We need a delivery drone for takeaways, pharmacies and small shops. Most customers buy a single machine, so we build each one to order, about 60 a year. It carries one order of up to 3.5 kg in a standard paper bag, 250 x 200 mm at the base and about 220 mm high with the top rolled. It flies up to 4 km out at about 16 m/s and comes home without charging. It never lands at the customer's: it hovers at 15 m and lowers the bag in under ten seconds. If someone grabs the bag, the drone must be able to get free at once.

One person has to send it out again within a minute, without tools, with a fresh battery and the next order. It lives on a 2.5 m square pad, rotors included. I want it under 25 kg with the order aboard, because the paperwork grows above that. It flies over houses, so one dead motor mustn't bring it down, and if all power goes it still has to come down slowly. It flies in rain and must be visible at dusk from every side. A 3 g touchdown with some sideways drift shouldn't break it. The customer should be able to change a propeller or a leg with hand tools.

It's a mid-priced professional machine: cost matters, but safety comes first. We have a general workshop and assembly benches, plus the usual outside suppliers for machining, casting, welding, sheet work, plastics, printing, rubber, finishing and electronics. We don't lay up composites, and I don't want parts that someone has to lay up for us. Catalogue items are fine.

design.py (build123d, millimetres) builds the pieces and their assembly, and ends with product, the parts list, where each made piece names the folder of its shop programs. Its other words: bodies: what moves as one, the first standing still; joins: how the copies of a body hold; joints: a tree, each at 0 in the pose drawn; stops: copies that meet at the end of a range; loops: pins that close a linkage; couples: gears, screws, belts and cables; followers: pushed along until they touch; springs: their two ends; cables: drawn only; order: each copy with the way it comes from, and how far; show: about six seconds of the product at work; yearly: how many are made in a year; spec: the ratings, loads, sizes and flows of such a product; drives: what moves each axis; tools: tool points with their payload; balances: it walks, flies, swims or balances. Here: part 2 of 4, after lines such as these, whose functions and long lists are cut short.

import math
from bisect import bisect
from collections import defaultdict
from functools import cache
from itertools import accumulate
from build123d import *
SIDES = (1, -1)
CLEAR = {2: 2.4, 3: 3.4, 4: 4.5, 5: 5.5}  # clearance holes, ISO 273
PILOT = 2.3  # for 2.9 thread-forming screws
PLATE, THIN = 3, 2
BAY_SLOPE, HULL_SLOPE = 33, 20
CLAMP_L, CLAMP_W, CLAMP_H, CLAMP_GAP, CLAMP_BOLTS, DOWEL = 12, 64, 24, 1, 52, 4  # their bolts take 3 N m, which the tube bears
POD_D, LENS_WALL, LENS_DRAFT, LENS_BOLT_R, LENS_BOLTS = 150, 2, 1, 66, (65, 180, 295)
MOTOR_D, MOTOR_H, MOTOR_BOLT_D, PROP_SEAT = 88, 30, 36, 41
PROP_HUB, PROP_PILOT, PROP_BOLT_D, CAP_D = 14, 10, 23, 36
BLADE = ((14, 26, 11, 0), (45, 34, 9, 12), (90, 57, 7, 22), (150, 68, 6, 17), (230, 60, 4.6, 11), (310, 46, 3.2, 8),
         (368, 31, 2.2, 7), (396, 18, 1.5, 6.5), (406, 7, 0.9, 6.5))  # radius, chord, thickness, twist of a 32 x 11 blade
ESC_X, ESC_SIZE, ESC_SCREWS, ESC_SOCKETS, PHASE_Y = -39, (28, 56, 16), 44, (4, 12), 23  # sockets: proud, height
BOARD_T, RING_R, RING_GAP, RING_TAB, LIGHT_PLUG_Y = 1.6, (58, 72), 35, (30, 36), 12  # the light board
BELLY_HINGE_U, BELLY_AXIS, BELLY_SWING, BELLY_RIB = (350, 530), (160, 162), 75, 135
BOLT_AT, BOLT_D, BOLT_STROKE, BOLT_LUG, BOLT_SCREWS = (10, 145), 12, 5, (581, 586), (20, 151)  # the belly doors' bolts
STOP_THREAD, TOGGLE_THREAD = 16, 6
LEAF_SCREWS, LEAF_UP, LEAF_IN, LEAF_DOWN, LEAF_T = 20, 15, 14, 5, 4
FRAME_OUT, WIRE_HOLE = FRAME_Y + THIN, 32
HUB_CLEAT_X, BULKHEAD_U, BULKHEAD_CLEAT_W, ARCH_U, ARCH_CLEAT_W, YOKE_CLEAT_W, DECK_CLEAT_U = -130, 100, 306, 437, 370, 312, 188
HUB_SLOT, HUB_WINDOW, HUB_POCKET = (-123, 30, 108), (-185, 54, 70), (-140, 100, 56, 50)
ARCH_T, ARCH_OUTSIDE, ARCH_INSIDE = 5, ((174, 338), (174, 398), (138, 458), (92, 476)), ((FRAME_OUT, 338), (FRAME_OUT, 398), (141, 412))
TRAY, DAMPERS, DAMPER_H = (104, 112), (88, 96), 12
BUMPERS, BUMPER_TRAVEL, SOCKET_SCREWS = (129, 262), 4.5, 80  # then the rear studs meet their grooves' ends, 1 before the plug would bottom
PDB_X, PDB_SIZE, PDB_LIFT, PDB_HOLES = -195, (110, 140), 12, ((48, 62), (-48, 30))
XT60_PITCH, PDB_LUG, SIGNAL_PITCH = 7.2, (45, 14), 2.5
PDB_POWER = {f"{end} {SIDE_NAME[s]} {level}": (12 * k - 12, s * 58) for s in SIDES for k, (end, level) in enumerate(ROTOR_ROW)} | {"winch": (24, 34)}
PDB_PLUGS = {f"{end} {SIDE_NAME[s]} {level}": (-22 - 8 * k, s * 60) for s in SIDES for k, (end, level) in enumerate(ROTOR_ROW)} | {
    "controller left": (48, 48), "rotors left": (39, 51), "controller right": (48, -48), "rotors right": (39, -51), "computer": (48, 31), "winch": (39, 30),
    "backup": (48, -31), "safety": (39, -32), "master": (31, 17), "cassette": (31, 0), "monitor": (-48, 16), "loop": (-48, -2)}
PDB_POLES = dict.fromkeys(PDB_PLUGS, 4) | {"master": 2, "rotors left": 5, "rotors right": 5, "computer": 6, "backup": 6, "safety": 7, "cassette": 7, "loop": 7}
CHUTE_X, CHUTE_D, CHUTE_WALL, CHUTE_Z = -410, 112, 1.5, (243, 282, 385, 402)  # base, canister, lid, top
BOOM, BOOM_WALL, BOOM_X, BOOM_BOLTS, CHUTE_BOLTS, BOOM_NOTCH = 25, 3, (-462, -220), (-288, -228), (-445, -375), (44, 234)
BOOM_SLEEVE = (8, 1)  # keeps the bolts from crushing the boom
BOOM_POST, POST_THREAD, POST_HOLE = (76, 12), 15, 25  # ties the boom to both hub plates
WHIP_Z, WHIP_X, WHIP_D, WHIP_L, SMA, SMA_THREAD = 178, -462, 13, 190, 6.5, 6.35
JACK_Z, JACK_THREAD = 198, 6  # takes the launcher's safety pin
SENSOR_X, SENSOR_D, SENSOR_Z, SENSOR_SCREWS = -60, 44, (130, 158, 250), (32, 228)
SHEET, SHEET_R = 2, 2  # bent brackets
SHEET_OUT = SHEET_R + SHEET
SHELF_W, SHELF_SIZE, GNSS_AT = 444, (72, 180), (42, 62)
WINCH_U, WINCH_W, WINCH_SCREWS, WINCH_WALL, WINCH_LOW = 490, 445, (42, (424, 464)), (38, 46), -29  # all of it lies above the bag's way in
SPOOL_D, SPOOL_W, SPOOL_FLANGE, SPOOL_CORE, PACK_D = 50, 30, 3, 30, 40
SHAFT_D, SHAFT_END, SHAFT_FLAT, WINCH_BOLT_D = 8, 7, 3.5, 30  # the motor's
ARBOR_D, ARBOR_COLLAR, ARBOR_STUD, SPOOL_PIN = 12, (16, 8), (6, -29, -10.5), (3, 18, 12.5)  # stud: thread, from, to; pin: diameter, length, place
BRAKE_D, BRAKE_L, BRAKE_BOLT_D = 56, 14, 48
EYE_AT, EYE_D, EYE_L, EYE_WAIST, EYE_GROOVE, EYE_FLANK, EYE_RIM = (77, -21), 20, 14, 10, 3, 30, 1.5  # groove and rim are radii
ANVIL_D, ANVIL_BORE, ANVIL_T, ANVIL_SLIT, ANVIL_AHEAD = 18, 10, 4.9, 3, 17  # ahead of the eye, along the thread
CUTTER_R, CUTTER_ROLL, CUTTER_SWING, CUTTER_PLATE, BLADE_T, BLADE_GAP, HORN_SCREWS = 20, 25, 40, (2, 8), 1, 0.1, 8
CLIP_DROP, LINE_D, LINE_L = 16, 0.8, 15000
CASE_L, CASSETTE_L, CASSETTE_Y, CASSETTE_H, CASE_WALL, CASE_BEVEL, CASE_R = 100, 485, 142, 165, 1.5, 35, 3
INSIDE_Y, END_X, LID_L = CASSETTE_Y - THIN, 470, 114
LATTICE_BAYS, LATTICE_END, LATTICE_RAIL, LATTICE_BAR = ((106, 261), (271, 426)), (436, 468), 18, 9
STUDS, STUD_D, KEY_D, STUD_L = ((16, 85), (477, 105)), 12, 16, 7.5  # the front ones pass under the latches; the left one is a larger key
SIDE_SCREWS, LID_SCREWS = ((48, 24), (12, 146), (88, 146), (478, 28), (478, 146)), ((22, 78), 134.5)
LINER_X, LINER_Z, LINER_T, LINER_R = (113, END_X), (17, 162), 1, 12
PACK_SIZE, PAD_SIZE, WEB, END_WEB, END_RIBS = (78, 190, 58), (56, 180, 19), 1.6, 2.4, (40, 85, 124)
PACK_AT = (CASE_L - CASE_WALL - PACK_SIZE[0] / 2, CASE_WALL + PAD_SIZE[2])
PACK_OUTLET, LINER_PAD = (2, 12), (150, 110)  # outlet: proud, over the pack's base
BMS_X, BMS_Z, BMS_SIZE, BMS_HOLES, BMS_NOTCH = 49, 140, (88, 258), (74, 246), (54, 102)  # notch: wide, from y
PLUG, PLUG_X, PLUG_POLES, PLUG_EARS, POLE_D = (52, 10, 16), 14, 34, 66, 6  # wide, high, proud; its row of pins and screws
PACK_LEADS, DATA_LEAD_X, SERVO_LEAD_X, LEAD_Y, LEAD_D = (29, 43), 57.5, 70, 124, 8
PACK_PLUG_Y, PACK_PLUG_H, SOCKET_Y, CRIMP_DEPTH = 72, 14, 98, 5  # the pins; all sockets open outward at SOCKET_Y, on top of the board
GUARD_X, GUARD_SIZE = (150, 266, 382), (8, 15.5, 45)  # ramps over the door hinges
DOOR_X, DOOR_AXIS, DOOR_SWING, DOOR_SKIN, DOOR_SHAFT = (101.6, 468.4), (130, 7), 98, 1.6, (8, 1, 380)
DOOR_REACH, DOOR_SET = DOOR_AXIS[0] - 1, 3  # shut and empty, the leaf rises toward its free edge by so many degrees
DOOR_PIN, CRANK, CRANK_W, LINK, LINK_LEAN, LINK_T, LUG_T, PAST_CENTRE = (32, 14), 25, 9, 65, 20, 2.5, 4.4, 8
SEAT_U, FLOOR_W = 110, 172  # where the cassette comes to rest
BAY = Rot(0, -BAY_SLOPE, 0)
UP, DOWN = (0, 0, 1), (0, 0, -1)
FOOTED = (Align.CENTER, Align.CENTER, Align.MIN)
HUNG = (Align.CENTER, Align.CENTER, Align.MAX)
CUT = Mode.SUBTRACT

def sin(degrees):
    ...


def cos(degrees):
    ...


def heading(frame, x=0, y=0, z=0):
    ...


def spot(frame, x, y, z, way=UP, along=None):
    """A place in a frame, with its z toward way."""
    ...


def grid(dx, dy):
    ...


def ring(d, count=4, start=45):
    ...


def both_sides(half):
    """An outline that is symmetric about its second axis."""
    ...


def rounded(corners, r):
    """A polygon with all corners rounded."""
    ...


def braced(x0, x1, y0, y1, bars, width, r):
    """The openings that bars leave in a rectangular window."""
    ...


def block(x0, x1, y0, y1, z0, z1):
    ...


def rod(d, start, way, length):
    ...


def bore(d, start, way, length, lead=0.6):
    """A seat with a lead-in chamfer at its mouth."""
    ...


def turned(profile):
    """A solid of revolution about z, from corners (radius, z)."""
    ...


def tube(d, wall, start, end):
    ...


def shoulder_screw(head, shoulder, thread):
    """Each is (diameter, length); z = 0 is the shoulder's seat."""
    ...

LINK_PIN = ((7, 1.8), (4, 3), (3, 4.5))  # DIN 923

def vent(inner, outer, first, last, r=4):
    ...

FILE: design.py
def make_light_board():
    with BuildPart() as part:
        with BuildSketch() as outline:
            add(vent(*RING_R, RING_GAP, 360 - RING_GAP))
            with Locations((-RING_TAB[0], 0)):
                RectangleRounded(LENS_BOLT_R - RING_TAB[0], RING_TAB[1], 3, align=(Align.MAX, Align.CENTER))
            fillet(outline.vertices().filter_by(lambda v: abs(abs(v.Y) - RING_TAB[1] / 2) < 0.01 and v.X < -50), 2)
            with Locations([(LENS_BOLT_R * cos(t), LENS_BOLT_R * sin(t)) for t in LENS_BOLTS]):
                Circle(1.6, mode=CUT)
        extrude(amount=BOARD_T)
    return part.part


def make_propeller_cap():
    with BuildPart() as part:
        with BuildSketch():
            Circle(CAP_D / 2)
            Circle(PROP_PILOT / 2, mode=CUT)
            with Locations(ring(PROP_BOLT_D)):
                Circle(CLEAR[3] / 2, mode=CUT)
        extrude(amount=PLATE)
    return part.part


# ---------------------------------------------------------------- parachute, antennas and sensors

def make_tail_boom():
    with BuildPart() as part:
        with BuildSketch(Plane.YZ.offset(BOOM_X[0])):
            Rectangle(BOOM, BOOM)
            Rectangle(BOOM - 2 * BOOM_WALL, BOOM - 2 * BOOM_WALL, mode=CUT)
        extrude(amount=BOOM_X[1] - BOOM_X[0])
        for x in BOOM_BOLTS + CHUTE_BOLTS:
            add([rod(CLEAR[5], (x, 0, 0), UP, BOOM), rod(BOOM_SLEEVE[0] + 0.1, (x, 0, 0), DOWN, BOOM)], mode=CUT)
    return part.part


def make_boom_sleeve():
    return tube(*BOOM_SLEEVE, 0, BOOM - BOOM_WALL)


def make_boom_post():
    """Stands between the hub plates. Both ends of its two holes are tapped M5; the radio's lead passes through its middle."""
    long, thick = BOOM_POST
    with BuildPart() as part:
        Box(long, thick, 2 * CLAMP_H)
        with Locations([(x - sum(BOOM_BOLTS) / 2, 0) for x in BOOM_BOLTS]):
            Cylinder(2.1, 2 * CLAMP_H, mode=CUT)
        add([rod(5, (x - sum(BOOM_BOLTS) / 2, 0, s * CLAMP_H), (0, 0, -s), POST_THREAD) for x in BOOM_BOLTS for s in SIDES], mode=CUT)
        Cylinder(POST_HOLE / 2, thick, rotation=(90, 0, 0), mode=CUT)
    return part.part


CHUTE_BORE, GENERATOR, PISTON_Z = CHUTE_D - 2 * CHUTE_WALL, (25, 40), CHUTE_Z[1] - CHUTE_Z[0] + 10
RING, RING_Z, BRIDLE_D, BRIDLE_Z = (104, 3), 6, 3, 9  # O-ring: bore, cord, and its place on a skirt
BLEED_D, BASE_HOLES_Y = 2, 30  # the hole that lets the air out from under the piston, opposite the igniter's leads
SKIRT_R = CHUTE_BORE / 2 - 0.5


def make_launcher_base():
    """Ribs carry the recoil to the boom; the bolts end in blind inserts, so that no gas escapes past them."""
    r, high, cup = CHUTE_BORE / 2 - 0.25, CHUTE_Z[1] - CHUTE_Z[0], GENERATOR[0] / 2 + 3
    with BuildPart() as part:
        add(turned([(0, 0), (44, 0), (CHUTE_D / 2, 12), (CHUTE_D / 2, high), (r, high), (r, PISTON_Z - 1), (r - 0.6, PISTON_Z),
                    (r - 4, PISTON_Z), (r - 2, PISTON_Z - 4), (r - 2, 13), (43, 4), (cup, 4), (cup, 22), (0, 22)]))
        rib = Plane.XZ * rounded(both_sides([(44, 2), (r - 1, 13), (r - 1, 22)]), 0)
        for bearing in (0, 60, 120):
            extrude(Rot(0, 0, bearing) * rib, amount=1.5, both=True)
        add([rod(13, (x - CHUTE_X, 0, 0), UP, 15) for x in CHUTE_BOLTS])
        add(bore(GENERATOR[0] + 0.2, (0, 0, 22), DOWN, 18), mode=CUT)
        add([rod(6, (x - CHUTE_X, 0, 0), UP, 12) for x in CHUTE_BOLTS], mode=CUT)
        add(rod(5, (0, BASE_HOLES_Y, 0), UP, 4), mode=CUT)  # the igniter's leads, potted in
        add(rod(BLEED_D, (0, -BASE_HOLES_Y, 0), UP, 4), mode=CUT)
    return part.part


def ring_groove(z):
    """Upward; it squeezes its greased O-ring 12% against the canister."""
    floor, half = CHUTE_BORE / 2 - 0.88 * RING[1], 0.68 * RING[1]
    return [(SKIRT_R, z - half), (floor, z - half), (floor, z + half), (SKIRT_R, z + half)]


def make_launcher_piston():
    """Rests on the base's rim, and runs in the canister."""
    with BuildPart() as part:
        add(turned([(0, 0), (SKIRT_R - 0.5, 0), (SKIRT_R, 0.5), *ring_groove(RING_Z), (SKIRT_R, 24), (SKIRT_R - 1.5, 24), (SKIRT_R - 3.2, 10), (SKIRT_R - 3.2, 2), (0, 2)]))
    return part.part


def make_canister():
    return tube(CHUTE_D, CHUTE_WALL, 0, CHUTE_Z[2] - CHUTE_Z[1])


def make_canister_lid():
    """An O-ring's friction holds it in the canister until the parachute throws it off; it stays on the bridle."""
    r, high = SKIRT_R, CHUTE_Z[3] - CHUTE_Z[2]
    with BuildPart() as part:
        add(turned([(0, high), (CHUTE_D / 2, high), (CHUTE_D / 2, 0), (r, 0), *reversed(ring_groove(-RING_Z)), (r, -10), (r - 1, -11), (r - 3.2, -11), (r - 3.2, 0), (r, 3.5),
                    (r, high - 1.5), (0, high - 1.5)]))
        chamfer(part.edges().filter_by(GeomType.CIRCLE).sort_by(Axis.Z)[-1], 2)
        with BuildSketch(Plane.XY.offset(6)):  # a tab to pull it off by
            with Locations((0, r)):
                RectangleRounded(24, 26, 4)
            Circle(r + 0.5, mode=CUT)
        extrude(amount=4)
        add([rod(BRIDLE_D, (0, s * BRIDLE_D, BRIDLE_Z), (1, 0, 0), CHUTE_D) for s in SIDES], mode=CUT)  # tight on the cords
    return part.part


def angle_sheet(first, second, wide, angle):
    """A leg along +x to the origin, a bend upward and a second leg; the lengths are those of the flats."""
    centre, turn = Vector(0, SHEET_OUT), Vector(sin(angle), -cos(angle))
    run = Vector(cos(angle), sin(angle)) * second
    with BuildPart() as part:
        with BuildSketch(Plane.XZ):
            with BuildLine():
                outer, inner = CenterArc(centre, SHEET_OUT, -90, angle), CenterArc(centre, SHEET_R, -90, angle)
                Polyline(outer @ 0, (-first, 0), (-first, SHEET), inner @ 0)
                Polyline(outer @ 1, outer @ 1 + run, inner @ 1 + run, inner @ 1)
            make_face()
        extrude(amount=wide / 2, both=True)
    return part.part


WHIP_LEGS = (28, CHUTE_Z[0] - BOOM - WHIP_Z + 6, BOOM)
WHIP_BOLT = WHIP_X + SHEET_OUT - CHUTE_BOLTS[0]
WHIP_HOLES = [CHUTE_Z[0] - BOOM - z for z in (WHIP_Z, JACK_Z)]
SHELF_FLANGE = 28


def make_antenna_bracket():
    with BuildPart() as part:
        add(angle_sheet(*WHIP_LEGS, 90))
        add([rod(CLEAR[5], (WHIP_BOLT, 0, 0), UP, SHEET), *(rod(SMA, (0, 0, z), (1, 0, 0), 10) for z in WHIP_HOLES)], mode=CUT)
    return part.part


def make_antenna_shelf():
    """The ground plane of both satellite antennas, level in hover.."""
    with BuildPart() as part:
        add(angle_sheet(SHELF_FLANGE, *SHELF_SIZE, 90 - BAY_SLOPE))
        add([rod(CLEAR[4], (WINCH_SCREWS[1][0] - SHELF_W, s * WINCH_SCREWS[0], 0), UP, SHEET) for s in SIDES], mode=CUT)
    return part.part


SENSOR_LEADS, SENSOR_DRAIN = (-10, 2), 4  # the leads are potted in the shelf, and what water falls on it runs out at the left


def make_sensor_housing():
    """Hangs from the bulkhead through the belly; camera and range finder look down through its window."""
    low, shelf, top = SENSOR_Z
    flange = Pos(-SENSOR_X, 0, 0) * spot(BAY, BULKHEAD_U, 0, SENSOR_SCREWS[1], (-1, 0, 0), (0, 1, 0))
    r = SENSOR_D / 2
    with BuildPart() as part:
        add(turned([(0, shelf), (r - 2.5, shelf), (r - 2.5, low + THIN), (r - 1.2, low + THIN), (r - 1.2, low), (r, low), (r, top), (r - 1.6, top), (r - 1.6, shelf + 2), (0, shelf + 2)]))
        with BuildSketch(Plane(flange)):
            RectangleRounded(2 * SENSOR_SCREWS[0] + 14, 32, 6)
        extrude(amount=8)
        with Locations(flange):
            Box(120, 120, 40, align=HUNG, mode=CUT)
            with Locations([(s * SENSOR_SCREWS[0], 0) for s in SIDES]):
                Cylinder(PILOT / 2, 8, align=FOOTED, mode=CUT)
        add([rod(6, (x, 0, shelf), UP, 2) for x in SENSOR_LEADS], mode=CUT)
        add(block(-SENSOR_DRAIN / 2, SENSOR_DRAIN / 2, 0, SENSOR_D, shelf + 2, shelf + 2 + 2 * SENSOR_DRAIN), mode=CUT)
    return part.part


def make_sensor_window():
    with BuildPart() as part:
        Cylinder(SENSOR_D / 2 - 1.4, THIN, align=FOOTED)
    return part.part


def pin_row(poles):
    return [(k - (poles - 1) / 2) * SIGNAL_PITCH for k in range(poles)]


def pdb_pins():
    """The holes of the distribution board's plugs, as (x, y, diameter)."""
    holes = [(x, y + s * XT60_PITCH / 2, 4.5) for x, y in PDB_POWER.values() for s in SIDES]
    holes += [(PDB_LUG[0], s * PDB_LUG[1], 6.2) for s in SIDES]
    return holes + [(x, y + along, 0.95) for name, (x, y) in PDB_PLUGS.items() for along in pin_row(PDB_POLES[name])]


def make_distribution_board():
    with BuildPart() as part:
        with BuildSketch():
            RectangleRounded(*PDB_SIZE, 4)
            with Locations([(x, s * y) for x, y in PDB_HOLES for s in SIDES]):
                Circle(1.6, mode=CUT)
            for x, y, d in pdb_pins():
                with Locations((x, y)):
                    Circle(d / 2, mode=CUT)
        extrude(amount=BOARD_T)
    return part.part


# ---------------------------------------------------------------- winch

BOND = 0.15  # room for adhesive
MICRO_SERVO = (12, 23, 27, 28, 5.5)  # wide, long, high, between its screws, output off the middle
EYE = Vector(EYE_AT[0], 0, EYE_AT[1])
EYE_R = (EYE_WAIST + LINE_D) / 2  # of the thread's middle
LINE_FALL = math.degrees(math.atan2(-EYE.Z, EYE.X) + math.asin((PACK_D / 2 - EYE_R) / EYE.length))  # from the top of the spool to the top of the eye
ANVIL = Pos(EYE) * Rot(0, LINE_FALL, 0) * Plane((-ANVIL_AHEAD, 0, EYE_R), x_dir=(0, 1, 0), z_dir=(-1, 0, 0)).location  # z points to the spool, y down
CUTTER = ANVIL * Rot(0, 0, -CUTTER_ROLL) * Pos(CUTTER_R, 0, 0)  # z = 0 is the blade's upper face
WINCH_BACK = ARCH_U + ARCH_T - WINCH_U
WINCH_PORTS = ((-34, 7), (33, 10))  # in the wall, for the leads of brake and cutter


def make_winch_housing():
    """A flange on the arch, and one wall for motor, brake, cutter and eye. The right side is open, to change the spool and lay the thread in."""
    (inner, outer), (screw_y, rows), (near, far) = WINCH_WALL, WINCH_SCREWS, CUTTER_PLATE
    screws, top = [(s * screw_y, w - WINCH_W) for s in SIDES for w in rows], rows[1] - WINCH_W + 8
    wall = rounded([(WINCH_BACK, WINCH_LOW), (EYE.X + 9, WINCH_LOW), (EYE.X + 9, EYE.Z + 6), (EYE.X - 4, 13), (30, top), (0, top + 3), (WINCH_BACK, top)], 3)
    wide, long, _, pitch, off = MICRO_SERVO
    with BuildPart() as part:
        with BuildSketch(Plane.YZ.offset(WINCH_BACK)):
            with Locations((0, (top + WINCH_LOW) / 2)):
                RectangleRounded(2 * screw_y + 14, top - WINCH_LOW, 4)
                RectangleRounded(56, 32, 8, mode=CUT)
        extrude(amount=4)
        add([rod(10, (WINCH_BACK, y, z), (1, 0, 0), 11) for y, z in screws])
        extrude(Plane.XZ.offset(-outer) * wall, amount=outer - inner)
        for z in (WINCH_LOW, top - 3):
            extrude(Pos(0, 0, z) * rounded([(WINCH_BACK + 2, -20), (-19, inner + 1), (WINCH_BACK + 2, inner + 1)], 0), amount=3)
        extrude(ANVIL * Pos(0, 0, near) * rounded([(-14, -14), (10, -23), (inner + 2, -23), (inner + 2, 20), (-14, 16)], 3), amount=far - near)
        add(rod(15, EYE + (0, EYE_L / 2, 0), (0, 1, 0), outer - EYE_L / 2))
        with BuildSketch(Plane(EYE + (0, -EYE_L / 2, 0), x_dir=(0, 0, 1), z_dir=(0, 1, 0))):  # keeps the slack thread on the eye
            add(vent(EYE_D / 2 + 1.5, EYE_D / 2 + 4, 20, 110, 1))
        extrude(amount=EYE_L + 4)
        with BuildSketch(Plane(EYE + (0, EYE_L / 2 + 1, 0), x_dir=(0, 0, 1), z_dir=(0, 1, 0))):
            add(vent(5, EYE_D / 2 + 3.5, 22, 108, 1))
        extrude(amount=3)
        add([rod(5, (WINCH_BACK, y, z), (1, 0, 0), 9) for y, z in screws], mode=CUT)
        add([rod(5, EYE + (0, EYE_L / 2, 0), (0, 1, 0), 9), bore(12, (0, outer, 0), (0, -1, 0), outer - inner)], mode=CUT)
        for x, z in ring(WINCH_BOLT_D):
            add([rod(6.4, (x, inner, z), (0, 1, 0), 3), rod(CLEAR[3], (x, inner, z), (0, 1, 0), outer - inner)], mode=CUT)
        add([rod(4, (x, inner, z), (0, 1, 0), 6) for x, z in ring(BRAKE_BOLT_D, 3, 90)], mode=CUT)
        add([rod(6, (x, inner, z), (0, 1, 0), outer - inner) for x, z in WINCH_PORTS], mode=CUT)
        add(ANVIL * bore(ANVIL_D + 2 * BOND, (0, 0, near), UP, far - near), mode=CUT)
        slit = [(0, ANVIL_SLIT / 2), (-ANVIL_D / 2, ANVIL_SLIT / 2), (-ANVIL_D - 4, 7)]
        extrude(ANVIL * Rot(0, 0, -CUTTER_ROLL) * Pos(0, 0, near) * rounded([*slit, *((x, -y) for x, y in reversed(slit))], 0), amount=far - near, mode=CUT)
        with Locations(CUTTER * Pos(0, off, near)):
            Box(wide + 0.6, long + 0.6, far - near, align=FOOTED, mode=CUT)
            with Locations([(0, s * pitch / 2) for s in SIDES]):
                Cylinder(0.85, far - near, align=FOOTED, mode=CUT)
    return part.part


def make_spool():
    """Changed with each cassette, ready wound and with its clip tied on. A slot takes the shaft's cross pin, and a hole the thread's knot."""
    r, half, (stud, _, shoulder), (pin, long, at) = SPOOL_D / 2, SPOOL_W / 2, ARBOR_STUD, SPOOL_PIN
    with BuildPart() as part:
        add(turned([(0, half), (r, half), (r, half - SPOOL_FLANGE), (SPOOL_CORE / 2, half - SPOOL_FLANGE), (SPOOL_CORE / 2, SPOOL_FLANGE - half),
                    (r, SPOOL_FLANGE - half), (r, -half), (0, -half)]))
        fillet(part.edges().filter_by(GeomType.CIRCLE).filter_by(lambda e: e.radius == r), 1.2)
        add([bore(ARBOR_D + 0.3, (0, 0, half), DOWN, half - shoulder + 0.5), rod(stud + 0.6, (0, 0, -half), UP, SPOOL_W)], mode=CUT)
        add(block(-long / 2 - 0.5, long / 2 + 0.5, -pin / 2 - 0.2, pin / 2 + 0.2, at - pin / 2 - 0.5, half), mode=CUT)
        add(rod(2, (0, SPOOL_CORE / 2 + 1.5, -half), UP, SPOOL_FLANGE), mode=CUT)
    return part.part


ARBOR_BACK, ARBOR_RELIEF = SPOOL_W / 2 + ARBOR_COLLAR[1], (4.6, 2)


def make_spool_shaft():
    """Pinned on the motor's shaft; a knurled nut holds the spool against its collar."""
    r, collar, (stud, tip, shoulder), (neck, wide) = ARBOR_D / 2, ARBOR_COLLAR[0] / 2, ARBOR_STUD, ARBOR_RELIEF
    with BuildPart() as part:
        add(turned([(0, tip), (stud / 2 - 0.6, tip), (stud / 2, tip + 0.6), (stud / 2, shoulder - wide), (neck / 2, shoulder - wide), (neck / 2, shoulder),
                    (r - 1, shoulder), (r, shoulder + 1), (r, SPOOL_W / 2), (collar, SPOOL_W / 2), (collar, ARBOR_BACK), (0, ARBOR_BACK)]))
        add(bore(SHAFT_D + 0.02, (0, 0, ARBOR_BACK), DOWN, ARBOR_BACK - SHAFT_END + 2, 0.4), mode=CUT)
        add(rod(SPOOL_PIN[0], (-ARBOR_D, 0, SPOOL_PIN[2]), (1, 0, 0), 2 * ARBOR_D), mode=CUT)
    return part.part


def eye_profile():
    """A V groove with a round bottom and round rims."""
    r, apex = EYE_D / 2, EYE_WAIST / 2 + EYE_GROOVE - EYE_GROOVE / sin(EYE_FLANK)
    mouth = (r - apex) * math.tan(math.radians(EYE_FLANK))
    with BuildSketch() as profile:
        add(rounded([(0, -EYE_L / 2), (r, -EYE_L / 2), (r, -mouth), (apex, 0), (r, mouth), (r, EYE_L / 2), (0, EYE_L / 2)], 0))
        fillet(profile.vertices().filter_by(lambda v: abs(v.Y) < 0.01), EYE_GROOVE)
        fillet(profile.vertices().filter_by(lambda v: abs(abs(v.Y) - mouth) < 0.01), EYE_RIM)
    return profile.sketch


def make_thread_eye():
    """The thread runs over its polished waist and hangs from it; no edge touches the thread, however the bag swings."""
    with BuildPart() as part:
        revolve(Plane.XZ * eye_profile(), Axis.Z)
        Cylinder(CLEAR[4] / 2, EYE_L, mode=CUT)
    return part.part


def anvil_outline():
    with BuildSketch() as outline:
        Circle(ANVIL_D / 2)
        Circle(ANVIL_BORE / 2, mode=CUT)
        Rectangle(ANVIL_D, ANVIL_SLIT, align=(Align.MAX, Align.CENTER), mode=CUT)
        fillet(outline.vertices().filter_by(lambda v: v.X < 0), 0.8)
    return outline.sketch


def make_cutter_anvil():
    """The thread is laid in through its slit and runs free in its bore. It is bonded in while it stands on a shim on the blade."""
    with BuildPart() as part:
        extrude(anvil_outline(), amount=ANVIL_T)
    return part.part


BLADE_EDGE, BLADE_BEVEL = ((8 - CUTTER_R, ANVIL_BORE / 2 + 1), (-7 - CUTTER_R, ANVIL_BORE / 2 + 1)), 25


def blade_outline():
    (x0, y), (x1, _) = BLADE_EDGE
    with BuildSketch() as outline:
        add(rounded([(x1, y), (x1, y + 9), (7, y + 9), (7, -7), (-7, -7), (x0 + 4, y + 3), (x0, y + 3), (x0, y)], 0))
        with Locations(ring(HORN_SCREWS, 2, 0)):
            Circle(CLEAR[2] / 2, mode=CUT)
    return outline.sketch


def make_cutter_blade():
    """z = 0 slides on the anvil; the bevel lies underneath."""
    (x0, y), (x1, _) = BLADE_EDGE
    with BuildPart() as part:
        extrude(blade_outline(), amount=-BLADE_T)
        with BuildSketch(Plane.YZ.offset(x1)):
            add(rounded([(y, 0), (y, -BLADE_T), (y + BLADE_T / math.tan(math.radians(BLADE_BEVEL)), -BLADE_T)], 0))
        extrude(amount=x0 - x1, mode=CUT)
    return part.part


# ---------------------------------------------------------------- cassette

def linkage(swing=0):
    """Door pin, servo axis and crank pin, as (inward, up) from the door's axis, and the crank's turn. Shut, the crank lies past centre on its stop."""
    line = Vector(-sin(LINK_LEAN), cos(LINK_LEAN))
    servo = Vector(DOOR_PIN) + line * (math.sqrt(LINK ** 2 - (CRANK * sin(PAST_CENTRE)) ** 2) - CRANK * cos(PAST_CENTRE))
    pin = Vector(DOOR_PIN).rotate(Axis.Z, -swing)
    away = servo - pin
    off_centre = math.degrees(math.acos((LINK ** 2 - CRANK ** 2 - away.length ** 2) / (2 * CRANK * away.length)))
    turn = line.get_angle(away) + off_centre if swing else -off_centre
    return pin, servo, servo + line.rotate(Axis.Z, -turn) * CRANK, turn + PAST_CENTRE


def crank_stop():
    """Where the pin stands on which the order's weight presses the shut crank."""
    return linkage()[1] + Vector(-(CRANK_W + STOP_PIN[0]) / 2, CRANK - 3).rotate(Axis.Z, LINK_LEAN + PAST_CENTRE)


def by_door(side, x, p):
    return x, side * (DOOR_AXIS[0] - p.X), DOOR_AXIS[1] + p.Y


SERVO_SUNK, SERVO_SCREWS = 11, [(10 + x, y) for x, y in grid(48, 10)]  # a standard 40 x 20 servo
STOP_PIN = (3, 18, 4.5)  # diameter, length, proud


CASE_TOP, BUSH_BOSS = CASSETTE_H - THIN, (14, 8)


def case_outline(inset, top):
    bevel = CASE_BEVEL + inset * math.tan(math.radians(22.5))
    with BuildSketch() as outline:
        add(rounded([(inset, top), (inset, bevel), (bevel, inset), (CASE_L - inset, inset), (CASE_L - inset, top)], 0))
        fillet(outline.vertices().filter_by(lambda v: v.Y < top - 1), CASE_R + CASE_WALL - inset)
    return outline.sketch


def side_boss(x, z, side, d, length):
    return rod(d, (x, side * INSIDE_Y, z), (0, -side, 0), length)


def case_openings():
    """The plug's notch in front, as (width, lower edge); behind, a servo's window (y0, y1, z0, z1) and a bush's notch (x0, y0, z1)."""
    (_, y, z), (d, long) = by_door(1, 0, linkage()[1]), BUSH_BOSS
    return (PLUG[0] + 1, BMS_Z + 1), (y - 11, y + 11, z - 18.5, z + 38.5), (CASE_L - long - 0.5, DOOR_AXIS[0] - d / 2 - 0.5, DOOR_AXIS[1] + d / 2 + 1)


def make_battery_case():
    """One sheet: front, bevel, floor and back."""
    (wide, sill), (y0, y1, z0, z1), (x, y, z) = case_openings()
    with BuildPart() as part:
        extrude(Plane.XZ * case_outline(0, CASE_TOP), amount=INSIDE_Y, both=True)
        extrude(Plane.XZ * case_outline(CASE_WALL, CASE_TOP), amount=INSIDE_Y, both=True, mode=CUT)
        add(block(0, CASE_WALL, -wide / 2, wide / 2, sill, CASE_TOP), mode=CUT)
        for s in SIDES:
            add([block(x, CASE_L, *sorted((s * y0, s * y1)), z0, z1), block(x, CASE_L, *sorted((s * y, s * INSIDE_Y)), 0, z)], mode=CUT)
            add(rod(STOP_PIN[0] + 0.6, by_door(s, CASE_L, crank_stop()), (-1, 0, 0), CASE_WALL), mode=CUT)
    return part.part


def case_end(s):
    """Bonded into an end of the case."""
    y, back, (_, sy, sz) = INSIDE_Y, CASE_L - CASE_WALL, by_door(s, 0, linkage()[1])
    section, across = Plane.XZ.offset(-s * y), lambda y0, y1: sorted((s * y0, s * y1))
    screws = [(x, z) for x, z in SIDE_SCREWS if x < CASE_L]
    with BuildPart() as part:
        extrude(section * case_outline(CASE_WALL, CASE_TOP), amount=s * 10)
        extrude(section.offset(s * END_WEB) * case_outline(CASE_WALL + END_WEB, CASE_TOP), amount=s * 10, mode=CUT)
        add([block(CASE_WALL + 1, back - 1, *across(y - 10, y - 1), z - 1, z + 1) for z in END_RIBS] + [block(47, 49, *across(y - 10, y - 1), CASE_WALL + 1, END_RIBS[-1])])
        add([side_boss(x, z, s, 8, 10) for x, z in screws] + [side_boss(*STUDS[0], s, 11, 10)])
        add([rod(7.4, (x, s * LID_SCREWS[1] + s, CASE_TOP), DOWN, 11) for x in LID_SCREWS[0]])
        add([block(BMS_X + k * BMS_HOLES[0] / 2 - 4, BMS_X + k * BMS_HOLES[0] / 2 + 4, *across(BMS_HOLES[1] / 2 - 4, y - 1), BMS_Z - 9, BMS_Z) for k in SIDES])
        add(rod(BUSH_BOSS[0], (CASE_L, s * DOOR_AXIS[0], DOOR_AXIS[1] + 0.2), (-1, 0, 0), BUSH_BOSS[1]))
        add([block(CASE_L - SERVO_SUNK - 8, back, sy - 12.6, sy + 12.6, sz - 20.2, sz + 40.2), block(back - 3, back, *across(abs(sy), y - 1), sz - 20.2, sz + 40.2)])
        add([block(CASE_L - SERVO_SUNK - 8, back, *across(abs(sy), y - 1), z, z + WEB) for z in (sz - 20.2, sz + 40.2 - WEB)])
        add(rod(8, by_door(s, back, crank_stop()), (-1, 0, 0), 14))
        add(rod(STOP_PIN[0], by_door(s, CASE_L + STOP_PIN[2], crank_stop()), (-1, 0, 0), STOP_PIN[1]), mode=CUT)
        add([block(CASE_L - SERVO_SUNK, CASE_L, sy - 11, sy + 11, sz - 18.5, sz + 38.5), block(CASE_L - 20, CASE_L, sy - 10.4, sy + 10.4, sz - 10.4, sz + 30.4)], mode=CUT)
        add([rod(PILOT, (CASE_L, sy + dy, sz + dz), (-1, 0, 0), 20) for dz, dy in SERVO_SCREWS], mode=CUT)
        add([side_boss(x, z, s, PILOT, 9) for x, z in screws] + [side_boss(*STUDS[0], s, 5, 10)], mode=CUT)
        add([rod(PILOT, (x, s * LID_SCREWS[1], CASE_TOP), DOWN, 10) for x in LID_SCREWS[0]], mode=CUT)
        add([rod(PILOT, (BMS_X + k * BMS_HOLES[0] / 2, s * BMS_HOLES[1] / 2, BMS_Z), DOWN, 9) for k in SIDES], mode=CUT)
        add(bore(10.1, (CASE_L, s * DOOR_AXIS[0], DOOR_AXIS[1]), (-1, 0, 0), 6.5, 0.4), mode=CUT)
    return part.part


def make_left_case_end():
    return case_end(1)


def make_right_case_end():
    return case_end(-1)


def make_battery_pad():
    with BuildPart() as part:
        Box(*PAD_SIZE, align=FOOTED)
    return part.part


def make_liner_pad():
    """The order leans on the liner."""
    with BuildPart() as part:
        Box(LINER_X[0] - CASE_L, *LINER_PAD, align=(Align.MIN, Align.CENTER, Align.CENTER))
    return part.part


def make_battery_lid():
    with BuildPart() as part:
        with BuildSketch():
            RectangleRounded(LID_L, 2 * INSIDE_Y, 2, align=(Align.MIN, Align.CENTER))
            with Locations([(x, s * LID_SCREWS[1]) for x in LID_SCREWS[0] for s in SIDES], [(PLUG_X, s * PLUG_EARS / 2) for s in SIDES]):
                Circle(CLEAR[3] / 2, mode=CUT)
        extrude(amount=THIN)
    return part.part


def make_battery_board():
    """The leads of packs and servos come up through its notches."""
    (wide, notch), plug_x = BMS_NOTCH, PLUG_X - BMS_X
    with BuildPart() as part:
        with BuildSketch() as outline:
            Rectangle(*BMS_SIZE)
            with Locations([(0, s * BMS_SIZE[1] / 2) for s in SIDES]):
                Rectangle(wide, BMS_SIZE[1] - 2 * notch, mode=CUT)
            fillet(outline.vertices(), 3)
            with Locations(grid(*BMS_HOLES), [(plug_x, s * PLUG_EARS / 2) for s in SIDES]):
                Circle(1.6, mode=CUT)
            with Locations([(x - BMS_X, s * PACK_PLUG_Y) for x in PACK_LEADS for s in SIDES], [(plug_x, s * PLUG_POLES / 2) for s in SIDES]):
                Circle(POLE_D / 2 + 0.1, mode=CUT)
            with Locations([(plug_x, (k - 1.5) * SIGNAL_PITCH) for k in range(4)]):
                Circle(0.95 / 2, mode=CUT)
        extrude(amount=BOARD_T)
    return part.part

def make_cassette_side():
    low, high, mid = LATTICE_RAIL, CASSETTE_H - LATTICE_RAIL, CASSETTE_H / 2
    with BuildPart() as part:
        with BuildSketch():
            add(rounded([(0, CASSETTE_H), (0, CASE_BEVEL), (CASE_BEVEL, 0), (CASSETTE_L, 0), (CASSETTE_L, CASSETTE_H)], 3))
            for x0, x1 in LATTICE_BAYS:
                add(braced(x0, x1, low, high, [((x0, low), (x1, high)), ((x0, high), (x1, low)), ((x0, mid), (x1, mid))], LATTICE_BAR, 2.2), mode=CUT)
            x0, x1 = LATTICE_END
            add(braced(x0, x1, low, high, [((x0, low), (x1, mid)), ((x0, high), (x1, mid))], LATTICE_BAR - 2, 2.2), mode=CUT)
            with Locations(*SIDE_SCREWS):
                Circle(CLEAR[3] / 2, mode=CUT)
            with Locations(*STUDS):
                Circle(CLEAR[4] / 2, mode=CUT)
        extrude(amount=THIN)
    return part.part


def make_end_wall():
    """Ribbed on its back. The fingers of both hands hook under its lip."""
    y, top = INSIDE_Y, CASSETTE_H
    with BuildPart() as part:
        add(block(END_X, CASSETTE_L, -y, y, 0, top))
        add([block(END_X + WEB, CASSETTE_L, y0, y1, z0, z1) for y0, y1 in ((2 - y, -61), (-59, 59), (61, y - 2)) for z0, z1 in ((2, 82), (84, top - 3))], mode=CUT)
        grip = rounded([(CASSETTE_L - 1, top), (CASSETTE_L - 1, top - 3), (CASSETTE_L + 9, top - 3), (CASSETTE_L + 9, top - 14), (CASSETTE_L + 12, top - 14), (CASSETTE_L + 12, top)], 0.9)
        extrude(Plane.XZ * grip, amount=y - 4, both=True)
        for s in SIDES:
            add([side_boss(x, z, s, 13, 10) for x, z in SIDE_SCREWS if x > CASE_L] + [side_boss(*STUDS[1], s, 12, 10)])
            add(rod(14, (END_X, s * DOOR_AXIS[0], DOOR_AXIS[1] + 0.2), (1, 0, 0), 8))
            add([side_boss(x, z, s, PILOT, 9) for x, z in SIDE_SCREWS if x > CASE_L] + [side_boss(*STUDS[1], s, 5, 10)], mode=CUT)
            add(bore(10.1, (END_X, s * DOOR_AXIS[0], DOOR_AXIS[1]), (1, 0, 0), 6.5, 0.4), mode=CUT)
    return part.part


LINER_SEAM = 1


def make_liner():
    """One strip, folded round the bay; its seam is bonded to the end wall."""
    long = LINER_X[1] - LINER_X[0]
    with BuildPart() as part:
        with BuildSketch():
            RectangleRounded(long, 2 * INSIDE_Y, LINER_R + LINER_T)
            RectangleRounded(long - 2 * LINER_T, 2 * INSIDE_Y - 2 * LINER_T, LINER_R, mode=CUT)
            with Locations((-long / 2, 0)):
                Rectangle(10, LINER_SEAM, mode=CUT)
        extrude(amount=LINER_Z[1] - LINER_Z[0])
    return part.part


def make_hinge_guard():
    """Bonded to the liner, with y inward."""
    wide, deep, high = GUARD_SIZE
    with BuildPart() as part:
        extrude(Plane.YZ * rounded([(0, 0), (deep, 0), (deep, 2), (0.8, high), (0, high)], 0), amount=wide / 2, both=True)
    return part.part


def make_cargo_door():
    """About its axis (x), with y inward. A lug at each end lets it serve on either side. The order bends its leaf down level, and it still clears the yokes."""
    half, drop, reach = (DOOR_X[1] - DOOR_X[0]) / 2, DOOR_AXIS[1], DOOR_REACH
    y, z = DOOR_PIN
    with BuildPart() as leaf:
        add([block(-half, half, 0, reach, -drop, DOOR_SKIN - drop), block(-half, half, reach - 2, reach, -drop, 0)])
        add([block(x - 1, x + 1, 0, reach, -drop, 0) for x in (1 - half, -110, -37, 37, 110, half - 1)])
        chamfer(leaf.edges().group_by(Axis.Z)[0].filter_by(Axis.Y), 1)
    with BuildPart() as part:
        add([leaf.part.rotate(Axis.X, DOOR_SET), rod(12, (-half, 0, 0), (1, 0, 0), 2 * half)])
        lug = rounded([(0, 2 - drop), (y + 30, 2 - drop + (y + 30) * sin(DOOR_SET)), (y + 5, z + 5.5), (y - 5, z + 5.5), (0, 5)], 0.8)
        for x in (-half, half - LUG_T):
            extrude(Plane.YZ.offset(x) * lug, amount=LUG_T)
            add(rod(4, (x, y, z), (1, 0, 0), LUG_T), mode=CUT)
        add([bore(DOOR_SHAFT[0] + 0.2, (s * half, 0, 0), (-s, 0, 0), half) for s in SIDES], mode=CUT)
    return part.part


def make_door_shaft():
    d, wall, long = DOOR_SHAFT
    return tube(d, wall, -long / 2, long / 2)


def make_door_link():
    with BuildPart() as part:
        with BuildSketch():
            SlotCenterPoint((LINK / 2, 0), (LINK, 0), 10)
            with Locations((0, 0), (LINK, 0)):
                Circle(2.12, mode=CUT)
        extrude(amount=LINK_T)
    return part.part


STUD_FLOOR = 3


def stud(d):
    with BuildPart() as part:
        add(turned([(CLEAR[4] / 2, 0), (d / 2, 0), (d / 2, STUD_L - 0.8), (d / 2 - 0.8, STUD_L), (4, STUD_L), (4, STUD_FLOOR), (CLEAR[4] / 2, STUD_FLOOR)]))
    return part.part


def make_guide_stud():
    return stud(STUD_D)


def make_key_stud():
    """Fits the left rail's long groove only, so the cassette goes in one way round."""
    return stud(KEY_D)


# ---------------------------------------------------------------- bought pieces

HEADS = {"ISO4762": {2: (3.8, 2), 3: (5.5, 3), 4: (7, 4), 5: (8.5, 5)}, "ISO7380": {3: (5.7, 1.65), 4: (7.6, 2.2), 5: (9.5, 2.75)}, "TAPPING": {2.2: (4.2, 1.8), 2.9: (5.5, 2.4)}}
NUTS = {3: (5.5, 2.4, 4), 4: (7, 3.2, 5), 5: (8, 4.7, 6.2)}
PITCH = {2: 0.4, 3: 0.5, 4: 0.7, 5: 0.8, 6: 1}


def make_screw(standard, d, length):
    across, high = HEADS[standard][d]
    shoulder, crown = {"ISO4762": (0.9, 0.9), "ISO7380": (0.2, 0.42), "TAPPING": (0.55, 0.65)}[standard]
    tip = (0.8 * d, 0.1 * d) if standard == "TAPPING" else (0.12 * d, 0.38 * d)
    with BuildPart() as part:
        add(turned([(0, high), (across / 2 * crown, high), (across / 2, high * shoulder), (across / 2, 0), (d / 2, 0), (d / 2, tip[0] - length), (tip[1], -length), (0, -length)]))
        with BuildSketch(Plane.XY.offset(high)):
            RegularPolygon(0.37 * d, 6)
        extrude(amount=-high / 2, mode=CUT)
    return part.part


def make_nut(d):
    flats, high, whole = NUTS[d]
    with BuildPart() as part:
        with BuildSketch():
            RegularPolygon(flats / 2, 6, major_radius=False)
        extrude(amount=high)
        Cylinder(0.46 * flats, whole, align=FOOTED)
        Cylinder(d / 2, whole, align=FOOTED, mode=CUT)
    return part.part


def make_spring_pin(d, length):
    """ISO 8752, as fitted: sprung in from 0.3 over size, with its slit shut."""
    return turned([(0.3 * d, 0), (0.42 * d, 0), (d / 2, 0.15 * d), (d / 2, length - 0.15 * d), (0.42 * d, length), (0.3 * d, length)])


def make_link_pin():
    return shoulder_screw(*LINK_PIN)


def make_motor_base(more=0):
    with BuildPart() as part:
        add(turned([(12, 0), (29, 0), (29, 7), (15, 7), (15, 25 + more), (12, 25 + more), (12, 19 + more), (10.5, 19 + more), (10.5, 8), (12, 8)]))
        with Locations(ring(MOTOR_BOLT_D)):
            Cylinder(2, 7, align=FOOTED, mode=CUT)
    return part.part


def make_motor_stator(more=0):
    """Laminations with their coils."""
    with BuildPart() as part:
        with BuildSketch(Plane.XY.offset(10)):
            Circle(25)
            with PolarLocations(31.5, 18):
                Rectangle(14.6, 7.4)
            Circle(15, mode=CUT)
        extrude(amount=14 + more)
    return part.part


def make_motor_bearing():
    return tube(24, 5.98, 0, 6)


def make_motor_bell(more=0):
    """Rim with its magnets, vented face, shaft and propeller seat."""
    r, face, top, seat = MOTOR_D / 2, 26 + more, MOTOR_H + more, PROP_SEAT + more
    with BuildPart() as part:
        add(turned([(0, 0.5), (7, 0.5), (7, 1.9), (6, 1.9), (6, face - 0.9), (7.5, face - 0.9), (7.5, face), (r - 4.5, face), (r - 4.5, 8), (r, 8), (r, top - 2), (r - 2, top), (17, top), (17, seat),
                    (PROP_PILOT / 2, seat), (PROP_PILOT / 2, seat + 6), (0, seat + 6)]))
        for k in range(6):
            extrude(Pos(0, 0, face) * vent(22, r - 7, 60 * k + 8, 60 * k + 52), amount=5, mode=CUT)
        with Locations([(x, y, seat) for x, y in ring(PROP_BOLT_D)]):
            Cylinder(1.5, 10, align=HUNG, mode=CUT)
    return part.part


@cache
def make_anticlockwise_propeller():
    """Seen from above."""
    foil = ((-0.58, 0.06), (-0.3, 0.36), (0, 0.56), (0.3, 0.42), (0.42, 0), (0.3, -0.36), (0, -0.4), (-0.3, -0.26), (-0.58, -0.06))
    sections = []
    for r, chord, thick, twist in BLADE:
        points = [Vector(r, y * chord, z * thick).rotate(Axis.X, twist) for y, z in foil]
        sections.append(Wire([Edge.make_spline(points, parameters=list(range(len(foil)))), Edge.make_line(points[-1], points[0])]))
    blade = Solid.make_loft(sections)
    with BuildPart() as part:
        Cylinder(22, PROP_HUB)
        add([blade, blade.rotate(Axis.Z, 180)])
        Cylinder(PROP_PILOT / 2 + 0.02, PROP_HUB, mode=CUT)
        with Locations(ring(PROP_BOLT_D)):
            Cylinder(1.6, PROP_HUB, mode=CUT)
    return part.part


def make_clockwise_propeller():
    with BuildPart() as part:
        add(mirror(make_anticlockwise_propeller(), Plane.XZ, mode=Mode.PRIVATE))
    return part.part


def module(long, wide, high, holes=()):
    """A cased unit that stands on z = 0; holes are (x, y, diameter, depth) from below."""
    with BuildPart() as part:
        with BuildSketch():
            RectangleRounded(long, wide, min(long, wide) / 10)
        extrude(amount=high)
        chamfer(part.edges().group_by(Axis.Z)[-1], min(0.8, high / 10))
        for x, y, d, depth in holes:
            add(rod(d, (x, y, 0), UP, depth), mode=CUT)
    return part.part


def make_motor_controller():
    """Its sockets, for supply, motor, CAN and lights, lie in a row on one side."""
    (long, wide, _), (proud, z) = ESC_SIZE, ESC_SOCKETS
    with BuildPart() as part:
        add([module(*ESC_SIZE, [(0, s * ESC_SCREWS / 2, 3, 6) for s in SIDES]), block(long / 2 - 1, long / 2 + proud, 1 - wide / 2, wide / 2 - 1, z - 3, z + 3)])
    return part.part


def make_flight_controller():
    with BuildPart() as part:
        add(module(76, 42, 12))
        add(Pos(0, 0, 11) * module(38, 38, 18))
    return part.part


def make_vision_computer():
    with BuildPart() as part:
        add(module(90, 64, 18))
        add([block(-40, -6, y - 1, y + 1, 17, 30) for y in range(-24, 25, 6)] + [block(-2, 38, -20, 20, 17, 30)])
        add(Pos(18, 0, 20) * tube(37, 11, 0, 10), mode=CUT)
    return part.part


def make_power_plug():
    """An XT60 pair, mated."""
    with BuildPart() as part:
        extrude(rounded([(-4.1, -7.8), (4.1, -7.8), (4.1, 5), (1.5, 7.8), (-1.5, 7.8), (-4.1, 5)], 0), amount=24)
        add([rod(4.3, (0, s * XT60_PITCH / 2, 0), DOWN, 3.5) for s in SIDES])
    return part.part


def make_signal_plug(poles=4):
    """A JST XA pair, mated."""
    with BuildPart() as part:
        Box(6.4, poles * SIGNAL_PITCH + 2.4, 10, align=FOOTED)
        add([rod(0.8, (0, y, 0), DOWN, 3) for y in pin_row(poles)])
    return part.part


EAR_H = CASE_TOP - BMS_Z - BOARD_T - PDB_LIFT  # a spacer on each ear reaches the lid


def make_cassette_plug():
    """Stands on the battery board, with x = 0 at the cassette's front. Its ears are screwed to board and lid, so its pins carry no force."""
    wide, high, proud = PLUG
    with BuildPart() as part:
        add(block(-proud, 22, -wide / 2, wide / 2, 0, high))
        chamfer(part.faces().sort_by(Axis.X)[0].edges(), 1.5)
        with BuildSketch():
            with Locations((PLUG_X, 0)):
                SlotCenterToCenter(PLUG_EARS, 10, 90)
        extrude(amount=EAR_H)
        add([rod(POLE_D, (PLUG_X, s * PLUG_POLES / 2, 0), DOWN, 3) for s in SIDES] + [rod(0.8, (PLUG_X, (k - 1.5) * SIGNAL_PITCH, 0), DOWN, 3) for k in range(4)])
        add([rod(3.2, (PLUG_X, s * PLUG_EARS / 2, 0), UP, high) for s in SIDES], mode=CUT)
    return part.part


def make_battery_pack():
    """Its leads leave at one end."""
    (_, wide, _), (proud, z), middle = PACK_SIZE, PACK_OUTLET, PACK_AT[0]
    with BuildPart() as part:
        add([module(*PACK_SIZE), block(PACK_LEADS[0] - middle - 4, DATA_LEAD_X - middle + 4, wide / 2 - 4, wide / 2 + proud, z - 5, z + 5)])
    return part.part


def make_pack_plug():
    """A mated pair that lies on the board and opens toward y; one bevelled edge keys it."""
    pitch, high = PACK_LEADS[1] - PACK_LEADS[0], PACK_PLUG_H
    with BuildPart() as part:
        extrude(Plane.XZ.offset(PACK_PLUG_Y - SOCKET_Y) * rounded([(-pitch, 0), (pitch, 0), (pitch, high - 3), (pitch - 3, high), (-pitch, high)], 0), amount=SOCKET_Y - PACK_PLUG_Y + 5)
        add([rod(POLE_D, (s * pitch / 2, 0, 0), DOWN, 3) for s in SIDES])
    return part.part


SOCKET_FLANGE = 7


def make_cassette_socket():
    """z = 0 lies on the back of the bulkhead, and the mouth points to -z."""
    wide, high, proud = PLUG
    reach = SEAT_U - BULKHEAD_U - BUMPER_TRAVEL - 1
    with BuildPart() as part:
        add([block(-wide / 2 - 4, wide / 2 + 4, -high / 2 - 3.5, high / 2 + 3.5, -reach, 18), block(-SOCKET_SCREWS / 2 - 5, SOCKET_SCREWS / 2 + 5, -7, 7, 0, SOCKET_FLANGE)])
        add(block(-wide / 2 - 0.3, wide / 2 + 0.3, -high / 2 - 0.3, high / 2 + 0.3, -reach, proud - reach), mode=CUT)
        add([rod(3, (s * SOCKET_SCREWS / 2, 0, 0), UP, SOCKET_FLANGE) for s in SIDES], mode=CUT)
    return part.part


def make_safety_switch():
    """A mushroom button; z = 0 is the front of its panel."""
    r = STOP_THREAD / 2
    with BuildPart() as part:
        add(turned([(0, -32), (r - 1, -32), (r - 1, -12), (r, -12), (r, 0), (r + 2.5, 0), (r + 2.5, 4), (6, 4), (6, 8), (14, 8), (14, 16), (0, 16)]))
        fillet(part.edges().filter_by(GeomType.CIRCLE).sort_by(Axis.Z)[-1], 5)
    return part.part


def make_master_switch():
    """A miniature toggle switch; z = 0 is the back of its panel."""
    with BuildPart() as part:
        add([block(-6.5, 6.5, -4, 4, -10, 0), block(-5, 5, -0.4, 0.4, -15, -10), rod(TOGGLE_THREAD, (0, 0, 0), UP, 7), rod(3, (0, 0, 7), UP, 9)])
    return part.part


def make_safety_jack():
    """z = 0 is the back of its panel."""
    return turned([(0, -18), (4.5, -18), (4.5, 0), (JACK_THREAD / 2, 0), (JACK_THREAD / 2, 6), (1.8, 6), (1.8, -10), (0, -10)])


def make_modem_antenna():
    """A low dome; its SMA bulkhead passes through the shell under z = 0."""
    with BuildPart() as part:
        add(turned([(0, -10), (SMA_THREAD / 2, -10), (SMA_THREAD / 2, 0), (13, 0), (11, 12), (0, 12)]))
        fillet(part.edges().filter_by(GeomType.CIRCLE).sort_by(Axis.Z)[-1], 6)
    return part.part


def make_fixed_leaf():
    """Of a spring hinge about x, with y outward."""
    out = FRAME_OUT - BELLY_AXIS[0]
    with BuildPart() as part:
        add([block(-18, 18, out, out + LEAF_T, 0, LEAF_UP + 6), rod(7, (-18, 0, 0), (1, 0, 0), 36)])
        add(block(-8, 8, -5, 5, -5, 4), mode=CUT)
        add(rod(3, (-18, 0, 0), (1, 0, 0), 36))
        add([rod(3, (s * LEAF_SCREWS / 2, out, LEAF_UP), (0, 1, 0), LEAF_T) for s in SIDES], mode=CUT)
    return part.part


def make_moving_leaf():
    with BuildPart() as part:
        add([block(-18, 18, -LEAF_IN - 6, -6, -LEAF_DOWN, 2 - LEAF_DOWN), block(-7.8, 7.8, -7, 0, -LEAF_DOWN, 2 - LEAF_DOWN), rod(7, (-7.8, 0, 0), (1, 0, 0), 15.6)])
        add([rod(3.1, (-8, 0, 0), (1, 0, 0), 16), *(rod(3.2, (s * LEAF_SCREWS / 2, -LEAF_IN, -LEAF_DOWN), UP, 2) for s in SIDES)], mode=CUT)
    return part.part


def make_door_servo():
    """z = 0 is its top, on the output's axis."""
    with BuildPart() as part:
        add([block(-10, 30, -10, 10, -38, 0), block(-17.5, 37.5, -9.5, 9.5, -SERVO_SUNK, 2.5 - SERVO_SUNK)])
        add([rod(6.05, (0, 0, 0), DOWN, 8), *(rod(4, (x, y, -SERVO_SUNK), UP, 3) for x, y in SERVO_SCREWS)], mode=CUT)
    return part.part


HORN_H = DOOR_X[0] + LUG_T - CASE_L


def make_door_servo_horn():
    with BuildPart() as part:
        with BuildSketch(Plane.XY.offset(1)):
            SlotCenterPoint((CRANK / 2, 0), (CRANK, 0), CRANK_W)
        extrude(amount=3)
        add([rod(6, (0, 0, -7.9), UP, 12.9), rod(8, (CRANK, 0, 1), UP, HORN_H - 1)])
        add(rod(3, (CRANK, 0, 0), UP, HORN_H), mode=CUT)
    return part.part


def make_cutter_servo():
    """Output down; z = 0 is the horn's face."""
    wide, long, high, screws, off = MICRO_SERVO
    tab = CUTTER_PLATE[1]
    with BuildPart() as part:
        add([block(-wide / 2, wide / 2, off - long / 2, off + long / 2, 4, 4 + high), block(-wide / 2, wide / 2, off - screws / 2 - 2.5, off + screws / 2 + 2.5, tab, tab + 1.5)])
        add([rod(4.85, (0, 0, 4), UP, 5), *(rod(2.4, (0, off + s * screws / 2, tab), UP, 2) for s in SIDES)], mode=CUT)
    return part.part


def make_cutter_horn():
    with BuildPart() as part:
        add([rod(12, (0, 0, 0), UP, 2), rod(4.8, (0, 0, 0), UP, 8.9)])
        add([rod(2, (x, y, 0), UP, 2) for x, y in ring(HORN_SCREWS, 2, 0)], mode=CUT)
    return part.part


def make_winch_stator():
    """z = 0 is its mounting face."""
    with BuildPart() as part:
        add(turned([(4.05, 0), (21, 0), (21, 6), (9, 6), (9, 8), (26, 8), (26, 26), (4.05, 26)]))
        add([rod(3, (x, y, 0), UP, 6) for x, y in ring(WINCH_BOLT_D)], mode=CUT)
    return part.part


def shaft_section(play=0.0):
    with BuildSketch() as section:
        Circle(SHAFT_D / 2 + play)
        split(bisect_by=Plane((0, SHAFT_FLAT + play, 0), z_dir=(0, -1, 0)))
    return section.sketch


def make_winch_rotor():
    """Its shaft has a flat and a cross hole."""
    with BuildPart() as part:
        add(turned([(0, 0), (SHAFT_D / 2, 0), (SHAFT_D / 2, 26.2), (7, 26.2), (7, 28), (26.6, 28), (26.6, 7), (30, 7), (30, 29), (27, 32), (0, 32)]))
        extrude(shaft_section(), amount=SHAFT_END - WINCH_WALL[1])
        add(rod(SPOOL_PIN[0], (-SHAFT_D, 0, SPOOL_PIN[2] - WINCH_WALL[1]), (1, 0, 0), 2 * SHAFT_D), mode=CUT)
    return part.part


BRAKE_SUNK = 2


def make_winch_brake():
    """Coil, springs and pressure plate; z = 0 is its mounting face."""
    with BuildPart() as part:
        add(turned([(5, 0), (BRAKE_D / 2, 0), (BRAKE_D / 2, BRAKE_L), (8.5, BRAKE_L), (8.5, 5), (20.4, 5), (20.4, 2), (5, 2)]))
        for x, y in ring(BRAKE_BOLT_D, 3, 90):
            add([rod(CLEAR[3], (x, y, 0), UP, BRAKE_L), rod(6.2, (x, y, BRAKE_L), DOWN, BRAKE_SUNK)], mode=CUT)
    return part.part


def make_brake_disc():
    """As released, with its hub."""
    with BuildPart() as part:
        add(turned([(0, 2.1), (20, 2.1), (20, 4.9), (8, 4.9), (8, BRAKE_L - 1), (0, BRAKE_L - 1)]))
        extrude(shaft_section(0.02), amount=BRAKE_L, mode=CUT)
    return part.part


def make_lock_plunger():
    return turned([(0, -7.5), (1.5, -7.5), (2, -7), (2, 14), (0, 14)])


def make_lock_solenoid():
    return turned([(2.05, 0), (BOLT_D / 2, 0), (BOLT_D / 2, 24), (0, 24), (0, 14 + BOLT_STROKE), (2.05, 14 + BOLT_STROKE)])


def make_knurled_nut():
    return turned([(3, 0), (6, 0), (6, 7.8), (12, 7.8), (12, 13.8), (3, 13.8)])


def make_bag_clip():
    """Hangs by its top."""
    with BuildPart() as part:
        with BuildSketch(Plane.XZ):
            with Locations((0, -15)):
                RectangleRounded(22, 30, 8)
            with Locations((0, -18)):
                Circle(6, mode=CUT)
                Rectangle(16, 2, 35, align=(Align.MIN, Align.CENTER), mode=CUT)
        extrude(amount=1.5, both=True)
    return part.part


def make_whip_antenna():
    """Its SMA bulkhead passes through a sheet under z = 0."""
    r = WHIP_D / 2
    return turned([(0, -10), (SMA_THREAD / 2, -10), (SMA_THREAD / 2, 0), (r, 0), (r, WHIP_L - 6), (r + 1.5, WHIP_L - 5), (r + 1.5, WHIP_L), (0, WHIP_L)])


def hex_spacer(flats, d, length):
    with BuildPart() as part:
        with BuildSketch():
            RegularPolygon(flats / 2, 6, major_radius=False)
            Circle(d / 2, mode=CUT)
        extrude(amount=length)
    return part.part


def make_damper():
    r, high = 5, DAMPER_H
    return turned([(1.5, 0), (r, 0), (r, 2), (r - 1, high / 2), (r, high - 2), (r, high), (1.5, high), (1.5, high - 5), (0, high - 5), (0, 5), (1.5, 5)])


def make_bumper():
    return turned([(0, 0), (10, 0), (8.4, -8), (0, -8)])


def make_power_terminal():
    """A solder-in screw terminal with its ring lug."""
    with BuildPart() as part:
        add([module(10, 10, 11), rod(6, (0, 0, 0), DOWN, 3)])
    return part.part


def make_door_bush():
    return turned([(4.04, 1), (7, 1), (7, 0), (5, 0), (5, -4.6), (4.7, -5), (4.04, -5)])


def make_cylinder(d, length):
    return turned([(0, 0), (d / 2, 0), (d / 2, length), (0, length)])


def make_packed_parachute():
    with BuildPart() as part:
        Cylinder(50, CHUTE_Z[3] - CHUTE_Z[0] - PISTON_Z - 6, align=FOOTED)
        fillet(part.edges().filter_by(GeomType.CIRCLE), 12)
    return part.part


def make_launcher_ring():
    with BuildPart() as part:
        Torus(sum(RING) / 2, RING[1] / 2)
    return part.part


def make_grommet():
    r, lip = WIRE_HOLE / 2, 1.8
    return turned([(r - 3, -lip), (r + 2.5, -lip), (r + 2.5, 0), (r, 0), (r, THIN), (r + 2.5, THIN), (r + 2.5, THIN + lip), (r - 3, THIN + lip)])


def make_edge_trim():
    """A rubber channel round the hub plate's slot."""
    _, long, wide = HUB_SLOT
    with BuildPart() as part:
        for z, high, over in ((-1, 1, 2.5), (0, PLATE, 0), (PLATE, 1, 2.5)):
            with BuildSketch(Plane.XY.offset(z)):
                RectangleRounded(long + 2 * over, wide + 2 * over, 10 + over)
                RectangleRounded(long - 3, wide - 3, 8.5, mode=CUT)
            extrude(amount=high)
    return part.part


def make_cable_clip():
    """Self-adhesive, for seven leads side by side."""
    with BuildPart() as part:
        add(block(-8, 8, -16, 16, 0, 7.4))
        add([block(-8, 8, -15, 15, 1, 6.5), block(-8, 8, -2, 2, 1, 8)], mode=CUT)
    return part.part


def make_paper_bag():
    """The order: a paper bag with its top rolled shut and its handles fallen to one side. Hooked to the clip, they lie flat on the way in."""
    with BuildPart() as part:
        for z, long, wide in ((0, 250, 200), (150, 240, 196), (222, 70, 186)):
            with BuildSketch(Plane.XY.offset(z)):
                RectangleRounded(long, wide, 6)
        loft(ruled=True)
        with Locations(Pos(-25, 0, 220) * Rot(0, -20, 0)):
            Box(150, 120, 4, align=(Align.MIN, Align.CENTER, Align.CENTER))
            with Locations((90, 0)):
                Box(90, 92, 6, mode=CUT)
    return part.part


def tapped(d, places, depth, way=UP):
    return [{"male": False, "d": d, "pitch": PITCH[d], "from": Vector(p), "to": Vector(p) + Vector(way) * depth} for p in places]


def panel_thread(d, pitch, start, end, male=True):
    return {"male": male, "d": d, "pitch": pitch, "from": [0, 0, start], "to": [0, 0, end]}


# ---------------------------------------------------------------- layout, in the order of assembly

PLACES, BODIES = defaultdict(list), defaultdict(list)
JOINS, JOINTS, STOPS, DRIVES, LOOPS, FOLLOWERS, SPRINGS, CABLES = ([] for _ in range(8))
X, Y, Z = Vector(1, 0, 0), Vector(0, 1, 0), Vector(0, 0, 1)
U, W = heading(BAY, 1), heading(BAY, z=1)
OVER = Rot(180, 0, 0)


def put(name, place, body="frame"):
    PLACES[name].append(place)
    BODIES[body].append(copy := f"{name}-{len(PLACES[name])}")
    return copy


class Group:
    """Pieces that are put together aside, step by step."""

    def __init__(self, name, body="frame"):
        self.name, self.body, self.steps = name, body, []

    def step(self, copies, way, travel, **how):
        self.steps.append({"put": copies, **(how or {"from": way, "travel": travel})})

    def fit(self, name, *places, way=None, travel=40, body=None, join=None, **how):
        """Each copy comes along its own z, unless a way is given; join is (other copy, kind)."""
        copies, by_way = [put(name, place, body or self.body) for place in places], defaultdict(list)
        for copy, place in zip(copies, places):
            by_way[tuple(round(v, 6) for v in way or heading(place, z=1))].append(copy)
            if join:
                JOINS.append([copy, *join])
        for direction, together in by_way.items():
            self.step(together, direction, travel, **how)
        return copies[0] if len(copies) == 1 else copies

    def screw(self, name, *places, grip=None, body=None, **how):
        """With a grip, a lock nut goes on beyond it."""
        _, d, length = SCREWS[name]
        self.fit(name, *places, travel=length + 1, body=body, **how)
        if grip:
            self.fit(f"Lock nut M{d}", *(place * Pos(0, 0, -grip) * OVER for place in places), travel=length - grip + 1, body=body)

    def unit(self, parts, way, travel=60):
        """The parts of a bought unit, each as (name, place, body), go in together."""
        self.step(copies := [put(*part) for part in parts], way, travel)
        return copies

    def take(self, group, way, travel, **how):
        self.steps.append({"group": group.name, "steps": group.steps})
        self.step(["@" + group.name], way, travel, **how)
